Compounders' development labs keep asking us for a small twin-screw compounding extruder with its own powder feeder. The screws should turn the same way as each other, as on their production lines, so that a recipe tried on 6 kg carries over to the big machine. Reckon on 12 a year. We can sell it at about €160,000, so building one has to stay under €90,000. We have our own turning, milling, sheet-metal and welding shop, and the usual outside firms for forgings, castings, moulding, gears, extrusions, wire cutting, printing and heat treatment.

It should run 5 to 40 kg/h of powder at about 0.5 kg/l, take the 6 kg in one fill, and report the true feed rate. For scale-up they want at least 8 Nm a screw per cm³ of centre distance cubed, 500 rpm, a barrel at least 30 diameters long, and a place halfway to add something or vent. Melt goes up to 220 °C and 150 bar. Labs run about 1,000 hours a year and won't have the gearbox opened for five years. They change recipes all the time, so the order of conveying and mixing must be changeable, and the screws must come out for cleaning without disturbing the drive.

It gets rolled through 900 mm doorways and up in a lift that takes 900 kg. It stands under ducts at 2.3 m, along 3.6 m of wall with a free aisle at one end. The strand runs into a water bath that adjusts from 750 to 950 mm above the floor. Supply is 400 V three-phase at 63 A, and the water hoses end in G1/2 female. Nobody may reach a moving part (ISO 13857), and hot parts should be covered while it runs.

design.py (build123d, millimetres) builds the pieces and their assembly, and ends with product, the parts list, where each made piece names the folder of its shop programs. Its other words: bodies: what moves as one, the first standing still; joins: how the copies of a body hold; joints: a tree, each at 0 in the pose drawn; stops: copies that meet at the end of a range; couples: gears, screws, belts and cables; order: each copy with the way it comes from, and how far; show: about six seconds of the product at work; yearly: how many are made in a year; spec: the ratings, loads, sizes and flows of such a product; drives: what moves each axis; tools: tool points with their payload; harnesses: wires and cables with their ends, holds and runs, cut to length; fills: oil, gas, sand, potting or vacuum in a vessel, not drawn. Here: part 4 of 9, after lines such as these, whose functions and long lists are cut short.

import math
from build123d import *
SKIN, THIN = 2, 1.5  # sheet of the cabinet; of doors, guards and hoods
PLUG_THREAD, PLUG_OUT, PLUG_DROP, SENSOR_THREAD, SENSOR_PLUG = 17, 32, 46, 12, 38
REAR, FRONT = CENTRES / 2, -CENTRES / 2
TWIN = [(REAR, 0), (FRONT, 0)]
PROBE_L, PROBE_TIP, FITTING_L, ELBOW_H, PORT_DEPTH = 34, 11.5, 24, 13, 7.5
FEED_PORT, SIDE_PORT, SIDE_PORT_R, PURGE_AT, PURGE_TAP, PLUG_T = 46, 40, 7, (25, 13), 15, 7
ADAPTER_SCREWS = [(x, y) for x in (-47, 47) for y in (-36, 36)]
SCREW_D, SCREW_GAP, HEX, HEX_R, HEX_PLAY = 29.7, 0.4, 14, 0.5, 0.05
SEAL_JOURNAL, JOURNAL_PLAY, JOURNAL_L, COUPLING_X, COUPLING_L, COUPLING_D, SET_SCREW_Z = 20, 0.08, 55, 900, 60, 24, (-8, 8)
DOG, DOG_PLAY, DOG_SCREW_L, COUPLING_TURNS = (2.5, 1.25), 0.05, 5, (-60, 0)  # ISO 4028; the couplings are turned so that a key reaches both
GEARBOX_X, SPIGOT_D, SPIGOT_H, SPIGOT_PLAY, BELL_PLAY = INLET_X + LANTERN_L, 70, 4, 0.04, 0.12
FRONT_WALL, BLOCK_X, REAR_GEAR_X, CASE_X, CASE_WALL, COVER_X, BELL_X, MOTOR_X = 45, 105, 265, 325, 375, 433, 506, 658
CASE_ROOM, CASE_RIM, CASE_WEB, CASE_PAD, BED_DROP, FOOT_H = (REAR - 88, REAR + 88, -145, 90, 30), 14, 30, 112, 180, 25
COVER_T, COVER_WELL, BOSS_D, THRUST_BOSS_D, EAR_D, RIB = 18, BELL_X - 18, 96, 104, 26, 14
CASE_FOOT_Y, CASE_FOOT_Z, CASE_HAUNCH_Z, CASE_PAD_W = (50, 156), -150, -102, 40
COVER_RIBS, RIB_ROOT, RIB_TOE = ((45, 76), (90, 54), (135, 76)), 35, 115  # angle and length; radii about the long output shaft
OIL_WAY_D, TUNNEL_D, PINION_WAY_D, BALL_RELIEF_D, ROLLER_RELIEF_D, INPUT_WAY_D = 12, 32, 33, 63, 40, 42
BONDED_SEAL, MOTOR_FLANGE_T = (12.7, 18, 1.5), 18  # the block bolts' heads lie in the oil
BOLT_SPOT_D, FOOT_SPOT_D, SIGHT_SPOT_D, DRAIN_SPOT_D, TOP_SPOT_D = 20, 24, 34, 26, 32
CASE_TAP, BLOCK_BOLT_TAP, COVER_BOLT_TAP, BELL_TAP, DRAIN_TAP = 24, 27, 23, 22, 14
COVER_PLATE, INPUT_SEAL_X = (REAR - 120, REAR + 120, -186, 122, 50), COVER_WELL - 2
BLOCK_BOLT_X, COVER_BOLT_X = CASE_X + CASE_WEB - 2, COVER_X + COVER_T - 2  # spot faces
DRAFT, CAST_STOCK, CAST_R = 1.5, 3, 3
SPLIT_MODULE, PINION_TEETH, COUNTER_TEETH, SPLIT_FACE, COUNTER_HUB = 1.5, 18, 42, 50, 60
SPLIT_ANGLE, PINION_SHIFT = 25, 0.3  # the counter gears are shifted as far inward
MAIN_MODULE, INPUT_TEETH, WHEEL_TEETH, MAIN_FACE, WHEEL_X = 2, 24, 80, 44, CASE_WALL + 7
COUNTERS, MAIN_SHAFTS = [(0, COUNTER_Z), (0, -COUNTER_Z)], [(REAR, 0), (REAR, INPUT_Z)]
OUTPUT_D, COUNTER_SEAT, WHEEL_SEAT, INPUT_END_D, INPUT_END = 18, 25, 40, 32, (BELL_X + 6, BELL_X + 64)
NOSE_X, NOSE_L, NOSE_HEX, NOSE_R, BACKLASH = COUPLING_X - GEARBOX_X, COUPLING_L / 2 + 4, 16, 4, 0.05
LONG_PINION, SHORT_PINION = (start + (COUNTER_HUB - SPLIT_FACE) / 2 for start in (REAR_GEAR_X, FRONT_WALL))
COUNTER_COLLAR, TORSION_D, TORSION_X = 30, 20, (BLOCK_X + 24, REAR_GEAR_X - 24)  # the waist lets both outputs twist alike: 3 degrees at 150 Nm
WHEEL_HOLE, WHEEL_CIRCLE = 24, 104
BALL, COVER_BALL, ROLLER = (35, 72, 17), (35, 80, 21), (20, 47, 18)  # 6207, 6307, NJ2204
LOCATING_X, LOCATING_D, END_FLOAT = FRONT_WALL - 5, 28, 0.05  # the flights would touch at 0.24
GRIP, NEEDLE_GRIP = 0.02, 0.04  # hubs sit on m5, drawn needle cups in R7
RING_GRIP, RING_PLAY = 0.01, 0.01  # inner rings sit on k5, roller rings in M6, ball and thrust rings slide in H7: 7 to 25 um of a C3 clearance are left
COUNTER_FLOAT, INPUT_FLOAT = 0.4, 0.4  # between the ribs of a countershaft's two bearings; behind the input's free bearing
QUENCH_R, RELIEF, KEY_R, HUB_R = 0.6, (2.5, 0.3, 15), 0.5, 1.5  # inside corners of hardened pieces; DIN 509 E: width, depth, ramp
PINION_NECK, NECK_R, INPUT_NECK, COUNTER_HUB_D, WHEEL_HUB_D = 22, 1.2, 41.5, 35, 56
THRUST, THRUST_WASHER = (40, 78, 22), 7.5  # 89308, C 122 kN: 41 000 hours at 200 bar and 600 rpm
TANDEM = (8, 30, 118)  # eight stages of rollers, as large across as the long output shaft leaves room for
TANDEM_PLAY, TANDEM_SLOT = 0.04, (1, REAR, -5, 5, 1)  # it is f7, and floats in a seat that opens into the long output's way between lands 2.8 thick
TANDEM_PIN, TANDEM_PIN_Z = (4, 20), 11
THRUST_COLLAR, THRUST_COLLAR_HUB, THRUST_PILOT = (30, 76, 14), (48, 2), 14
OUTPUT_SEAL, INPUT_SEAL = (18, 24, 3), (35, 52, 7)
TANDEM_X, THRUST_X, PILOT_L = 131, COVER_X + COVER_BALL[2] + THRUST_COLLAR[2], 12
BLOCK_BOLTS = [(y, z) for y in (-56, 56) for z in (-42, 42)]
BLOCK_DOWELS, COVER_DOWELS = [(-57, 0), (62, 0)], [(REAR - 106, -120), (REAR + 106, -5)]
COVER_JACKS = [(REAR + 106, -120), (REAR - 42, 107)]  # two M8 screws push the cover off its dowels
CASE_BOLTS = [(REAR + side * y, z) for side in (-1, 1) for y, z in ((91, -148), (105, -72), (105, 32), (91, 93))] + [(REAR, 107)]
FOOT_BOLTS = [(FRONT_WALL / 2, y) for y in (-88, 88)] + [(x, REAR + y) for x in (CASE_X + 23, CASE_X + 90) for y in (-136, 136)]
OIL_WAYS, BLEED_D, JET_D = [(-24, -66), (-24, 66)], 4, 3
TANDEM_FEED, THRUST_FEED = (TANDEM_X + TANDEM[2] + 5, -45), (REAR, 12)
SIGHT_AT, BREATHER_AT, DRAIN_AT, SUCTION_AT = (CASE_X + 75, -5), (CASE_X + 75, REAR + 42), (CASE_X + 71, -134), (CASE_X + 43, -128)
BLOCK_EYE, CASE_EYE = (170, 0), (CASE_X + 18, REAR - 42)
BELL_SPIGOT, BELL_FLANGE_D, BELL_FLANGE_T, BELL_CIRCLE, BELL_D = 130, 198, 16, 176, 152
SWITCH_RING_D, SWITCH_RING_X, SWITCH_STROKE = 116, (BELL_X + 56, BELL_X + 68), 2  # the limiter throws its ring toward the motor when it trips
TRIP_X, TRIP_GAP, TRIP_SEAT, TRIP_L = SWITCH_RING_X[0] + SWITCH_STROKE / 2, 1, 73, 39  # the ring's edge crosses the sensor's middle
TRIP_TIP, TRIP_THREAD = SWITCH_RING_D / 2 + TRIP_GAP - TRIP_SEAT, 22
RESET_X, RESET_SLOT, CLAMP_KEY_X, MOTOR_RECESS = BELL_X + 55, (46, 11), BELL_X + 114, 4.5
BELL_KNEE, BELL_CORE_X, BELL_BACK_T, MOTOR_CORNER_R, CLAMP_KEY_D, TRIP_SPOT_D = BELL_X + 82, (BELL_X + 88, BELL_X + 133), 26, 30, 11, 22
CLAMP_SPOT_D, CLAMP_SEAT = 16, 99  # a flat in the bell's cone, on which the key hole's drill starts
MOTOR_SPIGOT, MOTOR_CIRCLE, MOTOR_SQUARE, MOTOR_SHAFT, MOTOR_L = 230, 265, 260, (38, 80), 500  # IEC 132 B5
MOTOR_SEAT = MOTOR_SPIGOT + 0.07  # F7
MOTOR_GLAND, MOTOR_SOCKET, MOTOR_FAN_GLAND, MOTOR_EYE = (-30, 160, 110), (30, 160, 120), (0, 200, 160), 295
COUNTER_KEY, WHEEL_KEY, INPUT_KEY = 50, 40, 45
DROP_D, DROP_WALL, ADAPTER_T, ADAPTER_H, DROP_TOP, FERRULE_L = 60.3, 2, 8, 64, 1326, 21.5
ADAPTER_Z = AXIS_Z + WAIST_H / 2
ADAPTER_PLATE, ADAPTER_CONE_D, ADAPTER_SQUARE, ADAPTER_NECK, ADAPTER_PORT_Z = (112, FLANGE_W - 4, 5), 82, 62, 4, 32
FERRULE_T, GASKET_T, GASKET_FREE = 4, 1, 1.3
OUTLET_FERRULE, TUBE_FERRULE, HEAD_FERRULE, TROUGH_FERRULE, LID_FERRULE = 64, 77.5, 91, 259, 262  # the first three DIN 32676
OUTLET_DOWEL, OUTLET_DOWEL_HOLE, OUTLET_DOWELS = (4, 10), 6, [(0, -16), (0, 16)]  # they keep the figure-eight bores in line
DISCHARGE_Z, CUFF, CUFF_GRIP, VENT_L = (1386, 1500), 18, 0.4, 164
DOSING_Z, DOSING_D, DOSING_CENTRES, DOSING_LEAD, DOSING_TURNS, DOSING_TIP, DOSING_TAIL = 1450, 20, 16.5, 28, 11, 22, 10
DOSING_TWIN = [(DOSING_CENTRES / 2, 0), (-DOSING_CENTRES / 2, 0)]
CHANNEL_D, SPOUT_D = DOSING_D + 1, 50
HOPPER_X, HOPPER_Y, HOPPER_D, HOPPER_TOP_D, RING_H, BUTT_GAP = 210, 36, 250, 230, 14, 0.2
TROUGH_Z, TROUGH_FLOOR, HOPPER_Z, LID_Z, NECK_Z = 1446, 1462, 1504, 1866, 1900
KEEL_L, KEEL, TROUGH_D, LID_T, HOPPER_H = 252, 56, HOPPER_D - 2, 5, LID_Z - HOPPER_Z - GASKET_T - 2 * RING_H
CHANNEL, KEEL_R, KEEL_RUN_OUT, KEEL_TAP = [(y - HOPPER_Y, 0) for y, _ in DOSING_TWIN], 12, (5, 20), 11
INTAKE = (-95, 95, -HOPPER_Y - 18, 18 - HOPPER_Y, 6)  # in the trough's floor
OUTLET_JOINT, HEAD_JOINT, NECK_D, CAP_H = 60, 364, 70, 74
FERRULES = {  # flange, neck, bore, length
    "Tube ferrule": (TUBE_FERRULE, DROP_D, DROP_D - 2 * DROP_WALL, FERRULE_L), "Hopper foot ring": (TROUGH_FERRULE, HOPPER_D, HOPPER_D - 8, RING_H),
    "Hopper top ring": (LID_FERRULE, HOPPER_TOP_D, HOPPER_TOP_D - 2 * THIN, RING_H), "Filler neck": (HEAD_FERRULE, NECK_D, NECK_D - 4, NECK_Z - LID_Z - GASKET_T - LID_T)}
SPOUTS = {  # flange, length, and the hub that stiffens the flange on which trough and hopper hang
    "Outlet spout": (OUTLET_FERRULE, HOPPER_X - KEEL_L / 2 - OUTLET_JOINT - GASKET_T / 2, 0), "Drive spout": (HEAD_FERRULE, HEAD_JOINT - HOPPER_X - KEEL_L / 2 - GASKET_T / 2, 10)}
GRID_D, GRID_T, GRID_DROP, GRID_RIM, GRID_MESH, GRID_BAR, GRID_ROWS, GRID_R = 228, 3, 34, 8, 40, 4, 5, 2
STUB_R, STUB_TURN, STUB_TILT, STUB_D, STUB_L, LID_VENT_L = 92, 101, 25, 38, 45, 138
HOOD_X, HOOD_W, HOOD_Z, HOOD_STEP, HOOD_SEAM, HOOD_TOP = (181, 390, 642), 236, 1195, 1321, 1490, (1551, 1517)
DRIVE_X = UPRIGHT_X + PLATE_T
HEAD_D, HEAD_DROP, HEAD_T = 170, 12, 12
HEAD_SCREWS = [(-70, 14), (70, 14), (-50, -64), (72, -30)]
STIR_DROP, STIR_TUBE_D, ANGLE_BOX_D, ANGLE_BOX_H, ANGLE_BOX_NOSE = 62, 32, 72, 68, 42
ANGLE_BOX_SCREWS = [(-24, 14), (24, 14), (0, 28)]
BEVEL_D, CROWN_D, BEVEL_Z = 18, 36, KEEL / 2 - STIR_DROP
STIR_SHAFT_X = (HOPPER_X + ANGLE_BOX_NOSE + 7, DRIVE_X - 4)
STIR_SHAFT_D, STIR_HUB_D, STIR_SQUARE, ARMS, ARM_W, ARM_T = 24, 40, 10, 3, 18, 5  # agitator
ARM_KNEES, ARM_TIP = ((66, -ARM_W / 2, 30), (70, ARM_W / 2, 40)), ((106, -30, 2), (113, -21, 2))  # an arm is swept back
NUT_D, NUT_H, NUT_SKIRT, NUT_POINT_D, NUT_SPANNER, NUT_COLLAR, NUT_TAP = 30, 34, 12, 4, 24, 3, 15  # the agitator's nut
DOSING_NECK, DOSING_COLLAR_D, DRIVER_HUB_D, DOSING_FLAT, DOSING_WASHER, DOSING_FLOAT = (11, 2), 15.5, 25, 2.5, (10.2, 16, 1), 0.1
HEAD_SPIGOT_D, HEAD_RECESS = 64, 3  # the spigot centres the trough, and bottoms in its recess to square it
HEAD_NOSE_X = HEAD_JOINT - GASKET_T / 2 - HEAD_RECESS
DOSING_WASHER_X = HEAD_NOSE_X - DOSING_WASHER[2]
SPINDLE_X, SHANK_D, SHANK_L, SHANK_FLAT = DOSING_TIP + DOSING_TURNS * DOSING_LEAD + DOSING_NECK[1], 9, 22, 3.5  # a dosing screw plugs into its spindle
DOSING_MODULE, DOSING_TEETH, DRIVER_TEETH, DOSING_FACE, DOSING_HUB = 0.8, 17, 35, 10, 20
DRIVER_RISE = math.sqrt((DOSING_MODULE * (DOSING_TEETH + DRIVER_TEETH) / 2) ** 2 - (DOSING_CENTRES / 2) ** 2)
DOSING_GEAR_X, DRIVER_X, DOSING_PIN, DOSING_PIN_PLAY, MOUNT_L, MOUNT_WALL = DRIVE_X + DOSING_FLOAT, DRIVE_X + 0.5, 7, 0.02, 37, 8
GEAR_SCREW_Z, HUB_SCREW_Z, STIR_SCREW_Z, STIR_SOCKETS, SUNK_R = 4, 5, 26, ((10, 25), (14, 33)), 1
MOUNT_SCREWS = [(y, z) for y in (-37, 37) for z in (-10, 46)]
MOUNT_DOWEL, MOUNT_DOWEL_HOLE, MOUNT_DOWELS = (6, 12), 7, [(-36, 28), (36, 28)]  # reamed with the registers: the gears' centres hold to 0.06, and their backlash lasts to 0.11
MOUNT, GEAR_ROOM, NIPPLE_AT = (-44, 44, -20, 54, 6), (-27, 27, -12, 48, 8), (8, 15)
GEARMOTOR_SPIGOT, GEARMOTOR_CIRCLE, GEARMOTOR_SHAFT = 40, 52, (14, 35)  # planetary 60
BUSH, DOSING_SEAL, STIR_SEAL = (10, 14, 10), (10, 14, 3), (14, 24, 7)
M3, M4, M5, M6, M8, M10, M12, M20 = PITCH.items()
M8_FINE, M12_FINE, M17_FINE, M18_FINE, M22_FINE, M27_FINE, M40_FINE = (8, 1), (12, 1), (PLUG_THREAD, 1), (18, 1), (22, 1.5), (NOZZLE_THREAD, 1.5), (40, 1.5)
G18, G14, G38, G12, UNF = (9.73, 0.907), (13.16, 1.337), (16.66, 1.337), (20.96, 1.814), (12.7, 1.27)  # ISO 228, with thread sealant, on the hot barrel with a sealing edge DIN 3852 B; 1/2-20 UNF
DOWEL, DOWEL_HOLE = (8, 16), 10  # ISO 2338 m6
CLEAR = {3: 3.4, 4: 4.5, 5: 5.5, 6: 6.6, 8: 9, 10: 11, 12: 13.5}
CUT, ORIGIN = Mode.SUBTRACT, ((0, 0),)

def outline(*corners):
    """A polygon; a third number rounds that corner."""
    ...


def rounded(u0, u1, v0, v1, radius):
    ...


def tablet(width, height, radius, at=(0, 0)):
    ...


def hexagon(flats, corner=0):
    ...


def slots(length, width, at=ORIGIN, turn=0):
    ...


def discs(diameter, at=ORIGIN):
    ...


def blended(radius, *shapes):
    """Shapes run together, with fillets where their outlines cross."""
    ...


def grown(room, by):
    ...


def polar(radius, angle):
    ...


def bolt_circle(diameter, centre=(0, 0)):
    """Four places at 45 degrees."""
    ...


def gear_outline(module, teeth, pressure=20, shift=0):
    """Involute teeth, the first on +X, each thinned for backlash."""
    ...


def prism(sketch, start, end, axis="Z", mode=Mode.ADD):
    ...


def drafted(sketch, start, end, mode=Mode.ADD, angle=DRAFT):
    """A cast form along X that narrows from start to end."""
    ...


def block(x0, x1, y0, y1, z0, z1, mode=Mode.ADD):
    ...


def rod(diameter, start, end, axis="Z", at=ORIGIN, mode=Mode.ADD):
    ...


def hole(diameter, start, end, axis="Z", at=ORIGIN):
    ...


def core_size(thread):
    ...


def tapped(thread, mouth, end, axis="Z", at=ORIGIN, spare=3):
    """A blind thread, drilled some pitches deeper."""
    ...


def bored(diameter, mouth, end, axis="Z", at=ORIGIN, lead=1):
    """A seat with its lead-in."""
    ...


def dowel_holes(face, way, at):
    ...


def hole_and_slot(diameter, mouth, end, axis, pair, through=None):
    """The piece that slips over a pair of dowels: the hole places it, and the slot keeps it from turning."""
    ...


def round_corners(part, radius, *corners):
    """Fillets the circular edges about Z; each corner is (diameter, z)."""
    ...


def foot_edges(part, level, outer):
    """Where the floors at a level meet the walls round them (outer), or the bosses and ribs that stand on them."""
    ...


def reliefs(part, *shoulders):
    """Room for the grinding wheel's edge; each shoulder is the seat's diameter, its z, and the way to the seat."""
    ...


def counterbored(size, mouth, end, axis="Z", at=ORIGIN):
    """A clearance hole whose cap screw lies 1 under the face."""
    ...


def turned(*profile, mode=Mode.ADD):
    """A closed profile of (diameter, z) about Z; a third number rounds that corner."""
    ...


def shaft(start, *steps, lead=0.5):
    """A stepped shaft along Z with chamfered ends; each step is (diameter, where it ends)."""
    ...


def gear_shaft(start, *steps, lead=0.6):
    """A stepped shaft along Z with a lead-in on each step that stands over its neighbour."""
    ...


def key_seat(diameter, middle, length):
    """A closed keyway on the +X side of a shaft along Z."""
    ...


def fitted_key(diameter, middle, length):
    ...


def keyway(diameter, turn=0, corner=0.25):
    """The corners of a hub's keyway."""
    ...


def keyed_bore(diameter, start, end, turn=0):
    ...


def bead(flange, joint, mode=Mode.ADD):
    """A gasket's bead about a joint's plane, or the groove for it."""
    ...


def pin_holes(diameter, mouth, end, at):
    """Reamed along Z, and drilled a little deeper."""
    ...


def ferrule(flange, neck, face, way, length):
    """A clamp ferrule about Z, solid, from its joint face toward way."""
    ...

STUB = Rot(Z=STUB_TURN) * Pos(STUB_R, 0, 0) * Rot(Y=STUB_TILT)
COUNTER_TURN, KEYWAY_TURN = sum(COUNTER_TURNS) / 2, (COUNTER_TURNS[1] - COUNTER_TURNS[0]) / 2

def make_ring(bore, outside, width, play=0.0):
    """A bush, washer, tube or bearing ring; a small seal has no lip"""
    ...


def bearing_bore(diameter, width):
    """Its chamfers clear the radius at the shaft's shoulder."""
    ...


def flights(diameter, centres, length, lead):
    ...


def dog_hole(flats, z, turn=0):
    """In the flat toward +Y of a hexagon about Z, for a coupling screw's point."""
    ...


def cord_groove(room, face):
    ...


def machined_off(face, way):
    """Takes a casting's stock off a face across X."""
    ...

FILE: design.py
def reduction_casting():
    """A tub with two feet, ears for the cover's bolts, pads for the oil fittings, and a spine that carries the bearings. It parts at the cover's joint."""
    joint, floor, pad, sole, ledge = COVER_X + CAST_STOCK, CASE_X + CASE_WEB, CASE_PAD + 5, -BED_DROP - 2 * CAST_STOCK, 5
    (heel, toe), wall = CASE_FOOT_Y, CASE_ROOM[3]
    foot = ((heel, CASE_HAUNCH_Z - 8), (heel, sole, 5), (toe, sole, 5), (toe, CASE_FOOT_Z, 6), (pad, CASE_FOOT_Z, 5), (pad, CASE_HAUNCH_Z, 8), (wall, CASE_HAUNCH_Z))
    feet = [outline(*[(REAR + side * y, *rest) for y, *rest in foot]) for side in (-1, 1)]
    pads = [rounded(y - CASE_PAD_W / 2, y + CASE_PAD_W / 2, wall, pad, 6) for _, y in (BREATHER_AT, CASE_EYE)] + [rounded(REAR + wall, REAR + pad, SIGHT_AT[1] - 21, SIGHT_AT[1] + 50, 6)]
    ears = discs(EAR_D, [at for at in CASE_BOLTS if not any(each.face().is_inside(at) for each in feet + pads)])
    spine = blended(8, discs(BOSS_D, MAIN_SHAFTS), tablet(3 * RIB, 400, 1, MAIN_SHAFTS[0]))
    with BuildSketch() as wells:
        add(grown(CASE_ROOM, -ledge))
        add(spine, mode=CUT)
        fillet([corner for corner in wells.vertices() if min(abs(corner.Y - level) for level in CASE_ROOM[2:4]) < ledge + 0.1 and abs(corner.X - REAR) < 45], 8)
    with BuildPart() as part:
        drafted(blended(4, grown(CASE_ROOM, CASE_RIM), *feet, *pads, ears), joint, CASE_X - CAST_STOCK)
        drafted(rounded(*CASE_ROOM), joint, CASE_WALL, CUT)
        fillet(foot_edges(part, CASE_WALL, True), CAST_R)
        drafted(wells.sketch, CASE_WALL, floor, CUT, 2 * DRAFT)
        fillet(foot_edges(part, floor, True), CAST_R)
    return part.part


def make_reduction_case():
    back, seat = REAR + CASE_PAD, CASE_WALL - BALL[2]
    with BuildPart() as part:
        add(reduction_casting())
        machined_off(CASE_X, -1)
        machined_off(COVER_X, 1)
        block(CASE_X, COVER_X, -200, 200, -BED_DROP - 10, -BED_DROP, CUT)
        cord_groove(CASE_ROOM, COVER_X)
        bored(BALL[1] + RING_PLAY, CASE_WALL, seat, "X", MAIN_SHAFTS)
        hole(BALL_RELIEF_D, seat - 2, CASE_WALL, "X", MAIN_SHAFTS)
        hole(PINION_WAY_D, CASE_X, CASE_WALL, "X", TWIN[:1])
        bored(ROLLER[1] - RING_GRIP, CASE_X, CASE_X + ROLLER[2], "X", COUNTERS)
        hole(ROLLER_RELIEF_D, CASE_X, CASE_X + ROLLER[2] + 2, "X", COUNTERS)
        hole(BLEED_D, CASE_X, CASE_WALL, "X", OIL_WAYS[:1])  # the chambers drain through it at an oil change
        hole(OIL_WAY_D, CASE_X, CASE_WALL, "X", OIL_WAYS[1:])
        hole(CLEAR[12], CASE_X, CASE_WALL, "X", BLOCK_BOLTS)
        hole(BOLT_SPOT_D, BLOCK_BOLT_X, CASE_WALL, "X", BLOCK_BOLTS)
        dowel_holes(CASE_X, 1, BLOCK_DOWELS)
        dowel_holes(COVER_X, -1, COVER_DOWELS)
        tapped(M12, COVER_X, COVER_X - COVER_BOLT_TAP, "X", CASE_BOLTS)
        hole(CLEAR[12], -BED_DROP, FOOT_H - BED_DROP, at=FOOT_BOLTS[2:])
        hole(FOOT_SPOT_D, FOOT_H - BED_DROP, FOOT_H - BED_DROP + 10, at=FOOT_BOLTS[2:])
        hole(SIGHT_SPOT_D, back, back + 10, "Y", [SIGHT_AT])
        hole(G12[0], back - 30, back, "Y", [SIGHT_AT])
        hole(DRAIN_SPOT_D, back, back + 10, "Y", [DRAIN_AT, SUCTION_AT])
        hole(G38[0], back - DRAIN_TAP, back, "Y", [DRAIN_AT, SUCTION_AT])
        hole(core_size(G38), back - 50, back, "Y", [DRAIN_AT, SUCTION_AT])
        hole(TOP_SPOT_D, CASE_PAD, CASE_PAD + 10, at=[BREATHER_AT, CASE_EYE])
        hole(G38[0], CASE_PAD - 30, CASE_PAD, at=[BREATHER_AT])
        tapped(M12, CASE_PAD, CASE_PAD - CASE_TAP, at=[CASE_EYE])
    return part.part


def cover_casting():
    """A plate with the bearings' bosses, four lobes for the bell, and ribs that lead the rear screw's thrust to the bolts."""
    plate, top = COVER_X + COVER_T, BELL_X + SPIGOT_H + CAST_STOCK
    cross = [slots(BELL_CIRCLE + EAR_D - 2, EAR_D, MAIN_SHAFTS[1:], turn) for turn in (45, 135)]
    ribs = [slots(length, RIB, [(REAR + u, v)], turn) for turn, length in COVER_RIBS for u, v in [polar(RIB_ROOT + length / 2, turn)]]
    slope = outline((top, THRUST_BOSS_D / 2 + 4), (plate + 2 * CAST_R, RIB_TOE), (top, RIB_TOE))
    with BuildPart() as part:
        drafted(rounded(*COVER_PLATE), COVER_X - CAST_STOCK, plate)
        drafted(blended(4, discs(BELL_SPIGOT + 16, MAIN_SHAFTS[1:]), discs(THRUST_BOSS_D, MAIN_SHAFTS[:1]), *cross, *ribs), plate, top)
        revolve(Pos(0, REAR) * slope, Axis((0, REAR, 0), (1, 0, 0)), 180, mode=CUT)
        drafted(discs(BELL_SPIGOT - 24, MAIN_SHAFTS[1:]), top, COVER_WELL, CUT, 10)
        fillet(foot_edges(part, plate, False) + [edge for edge in foot_edges(part, COVER_WELL, True) if edge.is_closed], CAST_R)
    return part.part


def make_gearbox_cover():
    seat, output, entry = COVER_X + BALL[2], MAIN_SHAFTS[:1], MAIN_SHAFTS[1:]
    with BuildPart() as part:
        add(cover_casting())
        machined_off(COVER_X, -1)
        machined_off(BELL_X + SPIGOT_H, 1)
        prism(discs(400, entry) - discs(BELL_SPIGOT - BELL_PLAY, entry), BELL_X, BELL_X + SPIGOT_H, "X", CUT)
        bored(COVER_BALL[1] + RING_PLAY, COVER_X, THRUST_X, "X", output)
        hole(THRUST[1] + RING_PLAY, THRUST_X, THRUST_X + THRUST[2], "X", output)
        tapped(G18, BELL_X, BELL_X - PORT_DEPTH, "X", [THRUST_FEED], 2)
        hole(JET_D, THRUST_X, BELL_X, "X", [THRUST_FEED])
        bored(BALL[1] + RING_PLAY, COVER_X, seat + INPUT_FLOAT, "X", entry)
        hole(BALL_RELIEF_D, seat, seat + 2, "X", entry)
        hole(INPUT_WAY_D, seat, COVER_WELL, "X", entry)
        bored(INPUT_SEAL[1], COVER_WELL, INPUT_SEAL_X - INPUT_SEAL[2], "X", entry)
        hole(CLEAR[12], COVER_X, COVER_BOLT_X, "X", CASE_BOLTS)
        hole(BOLT_SPOT_D, COVER_BOLT_X, BELL_X, "X", CASE_BOLTS)
        hole_and_slot(DOWEL[0], COVER_X, COVER_X + DOWEL_HOLE, "X", COVER_DOWELS, through=BELL_X)
        hole(M8[0], COVER_X, COVER_X + COVER_T, "X", COVER_JACKS)
        tapped(M10, BELL_X, BELL_X - BELL_TAP, "X", bolt_circle(BELL_CIRCLE, entry[0]))
    return part.part


def bell_wall():
    """The cored room, as diameters and places along the axis; the wall round it is even."""
    return [(BELL_SPIGOT - 6, BELL_X - 10), (BELL_SPIGOT - 6, BELL_CORE_X[0]), (MOTOR_SPIGOT - 16, BELL_CORE_X[1]), (MOTOR_SPIGOT - 16, MOTOR_X + 10)]


def bell_body(ends=0):
    """The outside, which parts on the plane y = 0; ends is the casting's stock on the flanges."""
    side, neck, back = MOTOR_SQUARE / 2, BELL_X + BELL_FLANGE_T, MOTOR_X - BELL_BACK_T
    with BuildPart() as part:
        turned((0, BELL_X - ends), (BELL_FLANGE_D, BELL_X - ends), (BELL_FLANGE_D, neck + ends / 2), (BELL_D, neck + ends, CAST_R), (BELL_D, BELL_KNEE, 20),
               (BELL_D + 2 * (back - BELL_KNEE), back, 8), (360, back + 6), (360, MOTOR_X + ends), (0, MOTOR_X + ends))
        half = [(side + 4, 0), (side, side, MOTOR_CORNER_R), (-side, side, MOTOR_CORNER_R)]
        prism(outline(*half, *[(-u, -v, *radius) for u, v, *radius in half]), BELL_X - ends, MOTOR_X + ends, mode=Mode.INTERSECT)
    return part.part

def make_bell():
    """IEC 132 B5 on the motor's side; the limiter is reset through the slot, and its hub is clamped through the hole."""
    room = bell_wall()
    with BuildPart() as part:
        add(bell_body())
        turned((0, room[0][1]), *room, (0, room[-1][1]), mode=CUT)
        bored(BELL_SPIGOT, BELL_X, BELL_X + SPIGOT_H + 1)
        bored(MOTOR_SEAT, MOTOR_X, MOTOR_X - MOTOR_RECESS, lead=0.5)
        hole(M12[0], MOTOR_X - 30, MOTOR_X, at=bolt_circle(MOTOR_CIRCLE))
        hole(CLEAR[10], BELL_X, BELL_X + BELL_FLANGE_T, at=bolt_circle(BELL_CIRCLE))
        prism(slots(*RESET_SLOT, [(0, RESET_X)], 90), 0, BELL_D, "X", CUT)
        hole(CLAMP_KEY_D, 0, BELL_D, "X", [(0, CLAMP_KEY_X)])
        hole(CLAMP_SPOT_D, CLAMP_SEAT, BELL_D, "X", [(0, CLAMP_KEY_X)])
        hole(M8_FINE[0], 0, BELL_D, "Y", [(0, TRIP_X)])
        hole(TRIP_SPOT_D, TRIP_SEAT, BELL_D, "Y", [(0, TRIP_X)])
    return part.part


def nose_flats():
    """An output's hexagon, whose flats run out in a radius."""
    flat, end = (NOSE_HEX - HEX_PLAY) / 2, NOSE_X + NOSE_L
    with BuildPart(mode=Mode.PRIVATE) as cutter:
        prism(outline((flat, NOSE_X), (NOSE_HEX, NOSE_X), (NOSE_HEX, end), (flat, end, NOSE_R)), -OUTPUT_D / 2, OUTPUT_D / 2, "X")
    with PolarLocations(0, 6):
        add(cutter.part, mode=CUT)


def make_long_output():
    front, rear = CASE_WALL - BALL[2], COVER_X - 1
    with BuildPart() as part:
        gear_shaft(NOSE_X, (OUTPUT_D, LONG_PINION - 2), (PINION_NECK, front), (BALL[0] + RING_GRIP, CASE_WALL), (46, WHEEL_X), (WHEEL_SEAT + GRIP, rear),
                   (BALL[0] + RING_GRIP, rear + COVER_BALL[2]), (THRUST_COLLAR[0] + GRIP, THRUST_X + THRUST_PILOT))
        round_corners(part, NECK_R, (OUTPUT_D, LONG_PINION - 2))
        round_corners(part, 2, (PINION_NECK, front))
        reliefs(part, (BALL[0], CASE_WALL, -1), (WHEEL_SEAT, WHEEL_X, 1), (BALL[0], rear, 1), (THRUST_COLLAR[0], rear + COVER_BALL[2], 1))
        prism(gear_outline(SPLIT_MODULE, PINION_TEETH, SPLIT_ANGLE, PINION_SHIFT), LONG_PINION, LONG_PINION + SPLIT_FACE)
        round_corners(part, QUENCH_R, (PINION_NECK, LONG_PINION), (PINION_NECK, LONG_PINION + SPLIT_FACE))
        key_seat(WHEEL_SEAT, (WHEEL_X + COVER_X) / 2, WHEEL_KEY)
        nose_flats()
        dog_hole(NOSE_HEX, NOSE_X + SET_SCREW_Z[1], COUPLING_TURNS[0])
    return part.part


def make_short_output():
    with BuildPart() as part:
        gear_shaft(NOSE_X, (OUTPUT_D, LOCATING_X + 2), (PINION_NECK, TANDEM_X), (TANDEM[0] + GRIP, TANDEM_X + PILOT_L))
        round_corners(part, NECK_R, (OUTPUT_D, LOCATING_X + 2))
        prism(gear_outline(SPLIT_MODULE, PINION_TEETH, SPLIT_ANGLE, PINION_SHIFT), SHORT_PINION, SHORT_PINION + SPLIT_FACE)
        reliefs(part, (PINION_NECK, SHORT_PINION, -1), (PINION_NECK, SHORT_PINION + SPLIT_FACE, 1), (TANDEM[0], TANDEM_X, 1))
        nose_flats()
        dog_hole(NOSE_HEX, NOSE_X + SET_SCREW_Z[1], COUPLING_TURNS[1])
    return part.part


def make_locating_ring():
    """It turns with the short output, and stops the front screw toward the die; it is faced at assembly to leave the end float."""
    length = SHORT_PINION - LOCATING_X - END_FLOAT
    with BuildPart() as part:
        rod(LOCATING_D, 0, length)
        bored(PINION_NECK - GRIP, length, 0, lead=0.5)
    return part.part


def make_thrust_collar():
    """It backs the thrust bearing's washer over the whole raceway, and is ground to preload it lightly against the front ball bearing."""
    (bore, outside, width), (hub, step) = THRUST_COLLAR, THRUST_COLLAR_HUB
    with BuildPart() as part:
        gear_shaft(-width, (hub, step - width), (outside, 0), (THRUST[0] + GRIP, THRUST_PILOT))
        round_corners(part, QUENCH_R, (hub, step - width))
        reliefs(part, (THRUST[0], 0, 1))
        bored(bore, -width, THRUST_PILOT, lead=0.5)
    return part.part


def make_countershaft():
    front, rear = TORSION_X
    with BuildPart() as part:
        gear_shaft(FRONT_WALL - ROLLER[2], (ROLLER[0] + RING_GRIP, FRONT_WALL + 0.5), (COUNTER_SEAT + GRIP, BLOCK_X), (COUNTER_COLLAR, REAR_GEAR_X),
                   (COUNTER_SEAT + GRIP, CASE_X - 0.5), (ROLLER[0] + RING_GRIP, CASE_X + ROLLER[2]))
        turned((COUNTER_COLLAR + 1, front - 1), (TORSION_D, front + 11, 10), (TORSION_D, rear - 11, 10), (COUNTER_COLLAR + 1, rear + 1), mode=CUT)
        reliefs(part, (ROLLER[0], FRONT_WALL + 0.5, -1), (COUNTER_SEAT, BLOCK_X, -1), (COUNTER_SEAT, REAR_GEAR_X, 1), (ROLLER[0], CASE_X - 0.5, 1))
        for start in (FRONT_WALL, REAR_GEAR_X):
            key_seat(COUNTER_SEAT, start + COUNTER_HUB / 2, COUNTER_KEY)
    return part.part


def make_counter_gear():
    with BuildPart() as part:
        prism(gear_outline(SPLIT_MODULE, COUNTER_TEETH, SPLIT_ANGLE, -PINION_SHIFT), 1 - SPLIT_FACE / 2, SPLIT_FACE / 2 - 1)
        rod(COUNTER_HUB_D, -COUNTER_HUB / 2, COUNTER_HUB / 2)
        round_corners(part, HUB_R, (COUNTER_HUB_D, 1 - SPLIT_FACE / 2), (COUNTER_HUB_D, SPLIT_FACE / 2 - 1))
        keyed_bore(COUNTER_SEAT, -COUNTER_HUB / 2, COUNTER_HUB / 2, KEYWAY_TURN)
    return part.part


WHEEL_HOLES = [polar(WHEEL_CIRCLE / 2, 30 + 60 * k) for k in range(6)]


def make_main_wheel():
    with BuildPart() as part:
        prism(gear_outline(MAIN_MODULE, WHEEL_TEETH), 2, MAIN_FACE - 2)
        rod(WHEEL_HUB_D, 0, COVER_X - WHEEL_X)
        round_corners(part, HUB_R, (WHEEL_HUB_D, 2), (WHEEL_HUB_D, MAIN_FACE - 2))
        keyed_bore(WHEEL_SEAT, 0, COVER_X - WHEEL_X)
        hole(WHEEL_HOLE, 0, MAIN_FACE, at=WHEEL_HOLES)
    return part.part


def make_input_shaft():
    with BuildPart() as part:
        gear_shaft(CASE_WALL - BALL[2], (BALL[0] + RING_GRIP, CASE_WALL), (INPUT_NECK, COVER_X), (BALL[0] + RING_GRIP, COVER_X + BALL[2]), (BALL[0], INPUT_END[0]), (INPUT_END_D, INPUT_END[1]))
        reliefs(part, (BALL[0], CASE_WALL, -1), (BALL[0], COVER_X, 1), (INPUT_END_D, INPUT_END[0], 1))
        prism(gear_outline(MAIN_MODULE, INPUT_TEETH), WHEEL_X, WHEEL_X + MAIN_FACE)
        round_corners(part, QUENCH_R, (INPUT_NECK, WHEEL_X), (INPUT_NECK, WHEEL_X + MAIN_FACE))
        key_seat(INPUT_END_D, sum(INPUT_END) / 2, INPUT_KEY)
    return part.part


def make_thrust_washer():
    with BuildPart() as part:
        rod(THRUST[1] - 1, 0, THRUST_WASHER)
        bearing_bore(THRUST[0], THRUST_WASHER)
    return part.part


def make_thrust_race():
    bore, outside, width = THRUST
    with BuildPart() as part:
        rod(outside - 2, THRUST_WASHER, width)
        rod(outside, width - THRUST_WASHER, width)
        hole(bore + 2, 0, width)
    return part.part


def make_tandem_core():
    with BuildPart() as part:
        shaft(0, (26, 5), (14, TANDEM[2] - 4))
        bearing_bore(TANDEM[0], TANDEM[2] - 4)
    return part.part


def make_tandem_case():
    with BuildPart() as part:
        rod(TANDEM[1] - TANDEM_PLAY, 5, TANDEM[2])
        hole(TANDEM_PIN[0] + 0.1, TANDEM[2] - 5, TANDEM[2], at=[(0, TANDEM_PIN_Z)])
        hole(14.1, 5, TANDEM[2])
    return part.part


def make_torque_limiter():
    start, end = INPUT_END[0], MOTOR_X - 8
    with BuildPart() as part:
        shaft(start, (85, SWITCH_RING_X[0]), (SWITCH_RING_D, SWITCH_RING_X[1]), (104, SWITCH_RING_X[1] + 29), (95, end), lead=2)
        keyed_bore(INPUT_END_D, start, INPUT_END[1] + 2)
        keyed_bore(MOTOR_SHAFT[0], MOTOR_X - MOTOR_SHAFT[1] - 2, end)
    return part.part


def make_motor_case():
    with BuildPart() as part:
        prism(tablet(MOTOR_SQUARE, MOTOR_SQUARE, MOTOR_CORNER_R), 0, MOTOR_FLANGE_T)
        rod(MOTOR_SPIGOT - SPIGOT_PLAY, -4, 0)
        rod(216, MOTOR_FLANGE_T, 380)
        with BuildSketch(Plane.XY.offset(70)):
            with PolarLocations(112, 24, 7.5):
                Rectangle(24, 5)
        extrude(amount=310)
        shaft(380, (252, MOTOR_L), lead=10)
        for y in range(-90, 91, 12):  # the fan's intake
            prism(slots(2 * round(math.sqrt(100**2 - y**2)), 7, [(0, y)]), MOTOR_L - 12, MOTOR_L, mode=CUT)
        prism(tablet(130, 130, 8, (0, 200)), 100, 185, "Y")
        rod(34, MOTOR_GLAND[2], 135, at=[MOTOR_GLAND[:2]])
        rod(26, MOTOR_SOCKET[2], 135, at=[MOTOR_SOCKET[:2]])
        rod(20, 185, MOTOR_FAN_GLAND[1], "Y", [MOTOR_FAN_GLAND[::2]])
        rod(30, 100, 133, "Y", [(0, MOTOR_EYE)])
        with Locations((0, 152, MOTOR_EYE)):
            Torus(21, 6)
        hole(45, -4, 40)
        hole(14.5, 0, MOTOR_FLANGE_T, at=bolt_circle(MOTOR_CIRCLE))
    return part.part


def make_motor_shaft():
    diameter, length = MOTOR_SHAFT
    with BuildPart() as part:
        shaft(-length, (diameter, 0), (44.9, 40))
        fitted_key(diameter, -length / 2, 70)
    return part.part


def make_trip_sensor():
    """It is screwed in until it just sees the engaged ring, and locked; a trip or a broken wire takes its signal away."""
    with BuildPart() as part:
        shaft(TRIP_TIP, (M8_FINE[0], TRIP_THREAD), (SENSOR_THREAD, TRIP_L))
    return part.part


def make_sight_glass():
    with BuildPart() as part:
        rod(G12[0], -10, 0)
        prism(hexagon(27), 0, 8)
        hole(16, 6, 8)
    return part.part


def make_breather():
    with BuildPart() as part:
        shaft(-10, (G38[0], 0), (14, 14), (28, 26))
        prism(hexagon(22), 0, 7)
    return part.part


def make_eye_bolt():
    """DIN 580 M12."""
    with BuildPart() as part:
        shaft(-20, (12, 0), (30, 9))
        with Locations((0, 0, 28)):
            Torus(21, 6, rotation=(90, 0, 0))
    return part.part


# ================================================================ drop tube and clamps
def make_feed_adapter():
    """From a square foot to the round tube; the port in its front takes a liquid feed."""
    side = ADAPTER_SQUARE / 2
    with BuildPart() as part:
        turned((0, ADAPTER_T), (ADAPTER_CONE_D, ADAPTER_T), (DROP_D, ADAPTER_H - ADAPTER_NECK), (DROP_D, ADAPTER_H), (0, ADAPTER_H))
        block(-side, side, -side, side, 0, ADAPTER_H, Mode.INTERSECT)
        prism(tablet(*ADAPTER_PLATE), 0, ADAPTER_T)
        turned((0, 0), (FEED_PORT, 0), (DROP_D - 2 * DROP_WALL, ADAPTER_H), (0, ADAPTER_H), mode=CUT)
        hole(CLEAR[6], 0, ADAPTER_T, at=ADAPTER_SCREWS)
        hole(G18[0], -side, 0, "Y", [(0, ADAPTER_PORT_Z)])
    return part.part


def make_drop_tube():
    return make_ring(DROP_D - 2 * DROP_WALL, DROP_D, DROP_TOP - GASKET_T / 2 - FERRULE_L - ADAPTER_Z - ADAPTER_H)


def make_ferrule(name):
    flange, neck, bore, length = FERRULES[name]
    with BuildPart() as part:
        ferrule(flange, neck, 0, 1, length)
        hole(bore, 0, length)
    return part.part


def make_clamp_half(flange, band, screw, wings):
    """Half of a hinged ferrule clamp about Z, on the +Y side; the hinge is toward -X and the screw, with a wing nut or a hexagon nut, toward +X."""
    lip, rim, outside = FERRULE_T + GASKET_T / 2, 3 + GASKET_T / 2, flange / 2 + band
    with BuildPart() as part:
        turned((flange - 6, -lip), (flange, -rim), (flange + 1, -rim), (flange + 1, rim), (flange, rim), (flange - 6, lip), (flange - 6, 8), (2 * outside, 8, 3), (2 * outside, -8, 3), (flange - 6, -8))
        block(outside - 3, outside + 14, 0, 9, -6, 6)
        block(3 - outside, -outside - band, 0, 8, -5, 5)
        block(-flange, flange, -flange, 0, -8, 8, CUT)
        if screw:
            rod(11, 9, 24, "Y", [(outside + 8, 0)])
            if wings:
                prism(outline((20, -5), (27, -14, 3), (38, -11, 3), (31, 0), (38, 11, 3), (27, 14, 3), (20, 5)), outside + 6, outside + 10, "X")
            else:
                prism(Pos(outside + 8, 0) * Rot(Z=30) * hexagon(13), 20, 32, "Y")
    return part.part


def make_band(diameter):
    """A worm-drive clip."""
    with BuildPart() as part:
        rod(diameter + 2, -6, 6)
        rod(10, -14, 14, "Y", [(diameter / 2 + 5.5, 0)])
        hole(diameter, -6, 6)
    return part.part


def make_sleeve():
    """It keeps the dust in and leaves the feeder free on its load cell."""
    bore, top = DROP_D - 2 * DROP_WALL, DISCHARGE_Z[0] + CUFF - DROP_TOP - GASKET_T / 2
    with BuildPart() as part:
        turned((bore, -GASKET_T), (TUBE_FERRULE, -GASKET_T), (TUBE_FERRULE, 3), (TUBE_FERRULE - 6, FERRULE_T), (DROP_D, FERRULE_T), (DROP_D, 12), (80, 34, 16), (DROP_D + 5, top - CUFF - 3),
               (DROP_D + 5, top), (DROP_D - CUFF_GRIP, top), (DROP_D - CUFF_GRIP, top - CUFF - 3), (75.5, 34, 14), (bore, 12))
        bead(TUBE_FERRULE, -GASKET_T / 2)
    return part.part


def make_vent_filter(stub, length):
    """A stiff felt bag whose cuff goes over a tube."""
    with BuildPart() as part:
        turned((stub - CUFF_GRIP, 0), (stub + 5, 0), (stub + 5, CUFF + 3), (54, CUFF + 12), (54, length, 6), (0, length), (0, length - 3), (48, length - 3), (48, CUFF + 12), (stub - 4, CUFF), (stub - CUFF_GRIP, CUFF))
    return part.part


def make_discharge_tube():
    """About the dosing screws' height."""
    with BuildPart() as part:
        rod(DROP_D, DISCHARGE_Z[0] - DOSING_Z, DISCHARGE_Z[1] - DOSING_Z)
        hole(DROP_D - 2 * DROP_WALL, DISCHARGE_Z[0] - DOSING_Z, DISCHARGE_Z[1] - DOSING_Z)
        hole(SPOUT_D, 0, DROP_D, "X")
    return part.part


def make_discharge_branch():
    """From its ferrule's face into the discharge tube, flush with that tube's bore."""
    reach = OUTLET_JOINT - GASKET_T / 2
    with BuildPart() as part:
        ferrule(OUTLET_FERRULE, SPOUT_D, 0, 1, reach - 15)
        hole(DROP_D - 2 * DROP_WALL, -DROP_D, DROP_D, "Y", [(0, reach)])
        hole(CHANNEL_D, 0, reach, at=DOSING_TWIN)
        hole_and_slot(OUTLET_DOWEL[0], 0, OUTLET_DOWEL_HOLE, "Z", OUTLET_DOWELS)
    return part.part


def make_spout(name):
    """It is welded to the trough through its whole wall, and bored through the weld; the filled bevel is drawn as a butt"""
    flange, length, hub = SPOUTS[name]
    with BuildPart() as part:
        ferrule(flange, SPOUT_D, 0, 1, length)
        if hub:
            rod(NECK_D, 0, hub)
            hole(HEAD_SPIGOT_D, 0, HEAD_RECESS)  # it is bored with the channel, after welding
        else:
            pin_holes(OUTLET_DOWEL[0], 0, OUTLET_DOWEL_HOLE, OUTLET_DOWELS)
        hole(CHANNEL_D, 0, length, at=DOSING_TWIN)
    return part.part


# ================================================================ trough and hopper, about the hopper's axis
def make_trough():
    """A flat-floored bowl on a keel that holds the screws' channel and carries the agitator's gearbox: one piece, so that no joint opens into the powder. z from the screws."""
    bottom, floor, top = TROUGH_Z - DOSING_Z, TROUGH_FLOOR - DOSING_Z, HOPPER_Z - GASKET_T / 2 - DOSING_Z
    end, front, rear = KEEL_L / 2, -KEEL / 2 - HOPPER_Y, KEEL / 2 - HOPPER_Y
    half = [(end, front), (end, rear), (end - KEEL_RUN_OUT[0], rear + KEEL_RUN_OUT[1])]
    bar, pads = (outline(*corners, *[(-x, y) for x, y in reversed(corners)]) for corners in (half[:2], half))
    with BuildPart() as part:
        ferrule(TROUGH_FERRULE, TROUGH_D, top, -1, top - KEEL / 2)
        prism(blended(KEEL_R, pads, discs(TROUGH_D)), bottom, KEEL / 2)
        prism(blended(KEEL_R, bar, discs(ANGLE_BOX_D)), -KEEL / 2, bottom)
        turned((0, floor), (HOPPER_D - 8, floor, 3), (HOPPER_D - 8, top), (0, top), mode=CUT)
        hole(CHANNEL_D, -end, end, "X", CHANNEL)
        prism(rounded(*INTAKE), 0, floor, mode=CUT)
        hole(STIR_SEAL[0] + 1, -KEEL / 2, floor)
        hole(STIR_SEAL[1], floor - STIR_SEAL[2], floor)
        tapped(M5, -KEEL / 2, KEEL_TAP - KEEL / 2, at=ANGLE_BOX_SCREWS)
    return part.part


def make_hopper():
    """It widens downward, so that powder can't arch."""
    with BuildPart() as part:
        turned((HOPPER_D - 2 * THIN, 0), (HOPPER_D, 0), (HOPPER_TOP_D, HOPPER_H), (HOPPER_TOP_D - 2 * THIN, HOPPER_H))
        block(-BUTT_GAP / 2, BUTT_GAP / 2, 0, HOPPER_D, 0, HOPPER_H, CUT)  # the butt seam is welded and ground flush
    return part.part


def make_hopper_grid():
    """With the lid off it keeps an arm from the agitator: ISO 13857 asks 200 behind square openings of 40."""
    with BuildSketch() as openings:
        with GridLocations(GRID_MESH + GRID_BAR, GRID_MESH + GRID_BAR, GRID_ROWS, GRID_ROWS):
            Rectangle(GRID_MESH, GRID_MESH)
        Circle(GRID_D / 2 - GRID_RIM, mode=Mode.INTERSECT)
        fillet(openings.edges().filter_by(GeomType.LINE).vertices(), GRID_R)
    with BuildPart() as part:
        rod(GRID_D, -GRID_T, 0)
        prism(openings.sketch, -GRID_T, 0, mode=CUT)
    return part.part


def make_lid():
    with BuildPart() as part:
        ferrule(LID_FERRULE, HOPPER_TOP_D, 0, 1, LID_T)
        hole(NECK_D - 4, 0, LID_T)
        with Locations(STUB):
            Cylinder(STUB_D / 2, 40, mode=CUT)
    return part.part


def make_vent_stub():
    return make_ring(STUB_D - 3, STUB_D, STUB_L + 10)


def make_filler_cap():
    with BuildPart() as part:
        turned((NECK_D - 4, -GASKET_T), (HEAD_FERRULE, -GASKET_T), (HEAD_FERRULE, 3), (HEAD_FERRULE - 6, FERRULE_T), (76, FERRULE_T), (76, 14), (100, 42, 14), (90, CAP_H - 14), (97, CAP_H - 10),
               (97, CAP_H, 3), (0, CAP_H), (0, CAP_H - 3), (84, CAP_H - 3), (84, CAP_H - 14), (94, 42, 11), (NECK_D - 4, 14))
        bead(HEAD_FERRULE, -GASKET_T / 2)
    return part.part


# ================================================================ feeder drive
def make_agitator():
    arm, half = outline((0, -ARM_W / 2), ARM_KNEES[0], *ARM_TIP, ARM_KNEES[1], (0, ARM_W / 2)), STIR_SQUARE / 2
    with BuildPart() as part:
        rod(STIR_HUB_D, 0, ARM_T)
        for k in range(ARMS):
            prism(Rot(Z=360 * k / ARMS) * arm, 0, ARM_T)
        block(-half, half, -half, half, 0, ARM_T, CUT)
    return part.part


def make_agitator_nut():
    with BuildPart() as part:
        turned((0, 0), (NUT_D, 0), (NUT_D, NUT_SKIRT), (NUT_POINT_D, NUT_H), (0, NUT_H))
        tapped(M8, 0, NUT_TAP)
        for side in (-1, 1):
            block(side * NUT_SPANNER / 2, side * NUT_D, -NUT_D, NUT_D, NUT_COLLAR, NUT_H, CUT)
    return part.part


def make_angle_box():
    """z from its mounting face; the input points toward +X."""
    level = [(0, BEVEL_Z)]
    with BuildPart() as part:
        shaft(-ANGLE_BOX_H, (ANGLE_BOX_D, 0), lead=1)
        rod(STIR_TUBE_D + 4, 0, ANGLE_BOX_NOSE, "X", level)
        rod(STIR_TUBE_D - 3.1, ANGLE_BOX_NOSE, ANGLE_BOX_NOSE + 6, "X", level)
        hole(STIR_SEAL[0] + 0.1, -60, 0)
        hole(CROWN_D + 4, BEVEL_Z - 15, BEVEL_Z + 10)
        hole(16.1, 25.9, 34.1, "X", level)
        hole(10.1, 0, ANGLE_BOX_NOSE + 6, "X", level)
        counterbored(5, -ANGLE_BOX_H, 0, at=ANGLE_BOX_SCREWS)
    return part.part


def make_angle_output():
    seat = TROUGH_FLOOR + 1 - DOSING_Z + KEEL / 2
    with BuildPart() as part:
        shaft(-60, (STIR_SEAL[0], BEVEL_Z - 14), (CROWN_D, BEVEL_Z - BEVEL_D / 2 - 0.1), (STIR_SEAL[0], seat), (8, seat + 17))
        prism(tablet(STIR_SQUARE - 0.1, STIR_SQUARE - 0.1, 1), seat, seat + 4.5)
    return part.part


def make_angle_input():
    with BuildPart() as part:
        shaft(8, (BEVEL_D, 17.5), (10, 26), (16, 34), (10, ANGLE_BOX_NOSE + 30))
        fitted_key(10, ANGLE_BOX_NOSE + 19, 16)
    return part.part


def make_agitator_shaft():
    """A keyed socket at each end, so that the trough pulls off."""
    length = STIR_SHAFT_X[1] - STIR_SHAFT_X[0]
    with BuildPart() as part:
        shaft(0, (STIR_SHAFT_D, length))
        for (diameter, depth), mouth, way in zip(STIR_SOCKETS, (0, length), (1, -1)):
            bored(diameter, mouth, mouth + way * depth)
            prism(outline(*keyway(diameter, corner=SUNK_R)), mouth, mouth + way * depth, mode=CUT)
        hole(M5[0], -STIR_SHAFT_D / 2, 0, "X", [(0, length - STIR_SCREW_Z)])
    return part.part


def make_shaft_tube():
    return make_ring(STIR_TUBE_D - 3, STIR_TUBE_D, HOOD_X[1] - HOPPER_X - ANGLE_BOX_NOSE)


def make_dosing_screw():
    """z from the drop tube's axis. With the trough off it pulls out of its spindle; the shank's flat keeps the timing."""
    (neck, length), end = DOSING_NECK, SPINDLE_X + SHANK_L
    with BuildPart() as part:
        turn = flights(DOSING_D, DOSING_CENTRES - 0.5, DOSING_LEAD, DOSING_LEAD)
        with Locations(*[(0, 0, DOSING_TIP + DOSING_LEAD * k) for k in range(DOSING_TURNS)]):
            add(turn)
        shank = SHANK_D - DOSING_PIN_PLAY
        turned((0, SPINDLE_X - length), (neck, SPINDLE_X - length), (neck, SPINDLE_X), (shank, SPINDLE_X), (shank, end - 0.5), (shank - 1, end), (0, end))
        block(SHANK_FLAT - DOSING_PIN_PLAY, SHANK_D, -SHANK_D, SHANK_D, SPINDLE_X, end, CUT)
    return part.part


def make_dosing_spindle():
    """It stays in the head with its gear; its two flats time the flights to the teeth."""
    end = DOSING_GEAR_X + DOSING_HUB
    with BuildPart() as part:
        shaft(SPINDLE_X, (DOSING_COLLAR_D, DOSING_WASHER_X - DOSING_FLOAT), (DOSING_TAIL, DOSING_GEAR_X), (DOSING_PIN - DOSING_PIN_PLAY, end))
        block(DOSING_FLAT - DOSING_PIN_PLAY, DOSING_PIN, -DOSING_PIN, DOSING_PIN, DOSING_GEAR_X, end, CUT)
        prism(discs(SHANK_D) & rounded(-SHANK_D, SHANK_FLAT, -SHANK_D, SHANK_D, 1), SPINDLE_X, SPINDLE_X + SHANK_L + 1, mode=CUT)
        hole(M4[0], 0, DOSING_COLLAR_D, "X", [(0, SPINDLE_X + SHANK_L / 2)])
    return part.part


def make_dosing_gear():
    with BuildPart() as part:
        prism(gear_outline(DOSING_MODULE, DOSING_TEETH), 0, DOSING_HUB)
        prism(discs(DOSING_PIN) & rounded(-DOSING_PIN, DOSING_FLAT, -DOSING_PIN, DOSING_PIN, 1), 0, DOSING_HUB, mode=CUT)
        hole(M3[0], 0, DOSING_CENTRES / 2, "X", [(0, GEAR_SCREW_Z)])
    return part.part


def make_dosing_driver():
    with BuildPart() as part:
        prism(gear_outline(DOSING_MODULE, DRIVER_TEETH), DOSING_HUB - DOSING_FACE, DOSING_HUB)
        rod(DRIVER_HUB_D, 0, DOSING_HUB)
        keyed_bore(GEARMOTOR_SHAFT[0], 0, DOSING_HUB)
        hole(M5[0], -DRIVER_HUB_D / 2 - 0.5, 0, "X", [(0, HUB_SCREW_Z)])
    return part.part


def make_feeder_head():
    """It carries the trough on its ferrule and the dosing spindles in its bushes."""
    face, stir = HOOD_X[1] - HEAD_T, [(HOPPER_Y, -STIR_DROP)]
    with BuildPart() as part:
        rod(HEAD_D, face, HOOD_X[1], at=[(0, -HEAD_DROP)])
        chamfer(part.edges().filter_by(GeomType.CIRCLE).sort_by(Axis.Z)[0], 2)
        ferrule(HEAD_FERRULE, NECK_D, HEAD_JOINT + GASKET_T / 2, 1, face - HEAD_JOINT)
        rod(SPOUT_D - 0.05, face, DRIVE_X)
        shaft(HEAD_NOSE_X, (HEAD_SPIGOT_D - SPIGOT_PLAY, face))
        hole(BUSH[1], HEAD_NOSE_X, DRIVE_X, at=DOSING_TWIN)
        hole(STIR_TUBE_D + 0.1, face, HOOD_X[1], at=stir)
        hole(CLEAR[6], face, HOOD_X[1], at=HEAD_SCREWS)
    return part.part


def make_gearmotor_case():
    with BuildPart() as part:
        shaft(-3, (GEARMOTOR_SPIGOT - SPIGOT_PLAY, 0), (60, 62))
        prism(tablet(58, 58, 8), 61, 165)
        hole(17, -3, 20)
        hole(5, 0, 11, at=bolt_circle(GEARMOTOR_CIRCLE))
    return part.part


def make_gearmotor_shaft():
    diameter, length = GEARMOTOR_SHAFT
    with BuildPart() as part:
        shaft(-length, (diameter, -4), (16.9, 20))
        fitted_key(diameter, -19.5, 25)
    return part.part


def make_motor_mount():
    """It closes round the nitrided dosing gears, and holds their grease; its faces take liquid gasket. z from the upright."""
    motor = (0, DRIVER_RISE)
    with BuildPart() as part:
        prism(rounded(*MOUNT), 0, MOUNT_L)
        prism(rounded(*GEAR_ROOM), 0, MOUNT_L - MOUNT_WALL, mode=CUT)
        hole(GEARMOTOR_SPIGOT, 0, MOUNT_L, at=[motor])
        hole_and_slot(MOUNT_DOWEL[0], 0, MOUNT_DOWEL_HOLE, "Z", MOUNT_DOWELS)
        hole(CLEAR[5], 0, MOUNT_L, at=MOUNT_SCREWS + bolt_circle(GEARMOTOR_CIRCLE, motor))
        hole(M6[0], GEAR_ROOM[1], MOUNT[1], "X", [NIPPLE_AT])
    return part.part


def make_grease_nipple():
    """DIN 71412 A."""
    with BuildPart() as part:
        shaft(-5.5, (M6[0], 0), (4.5, 6), (6.5, 10))
        prism(hexagon(7), 0, 3)
    return part.part
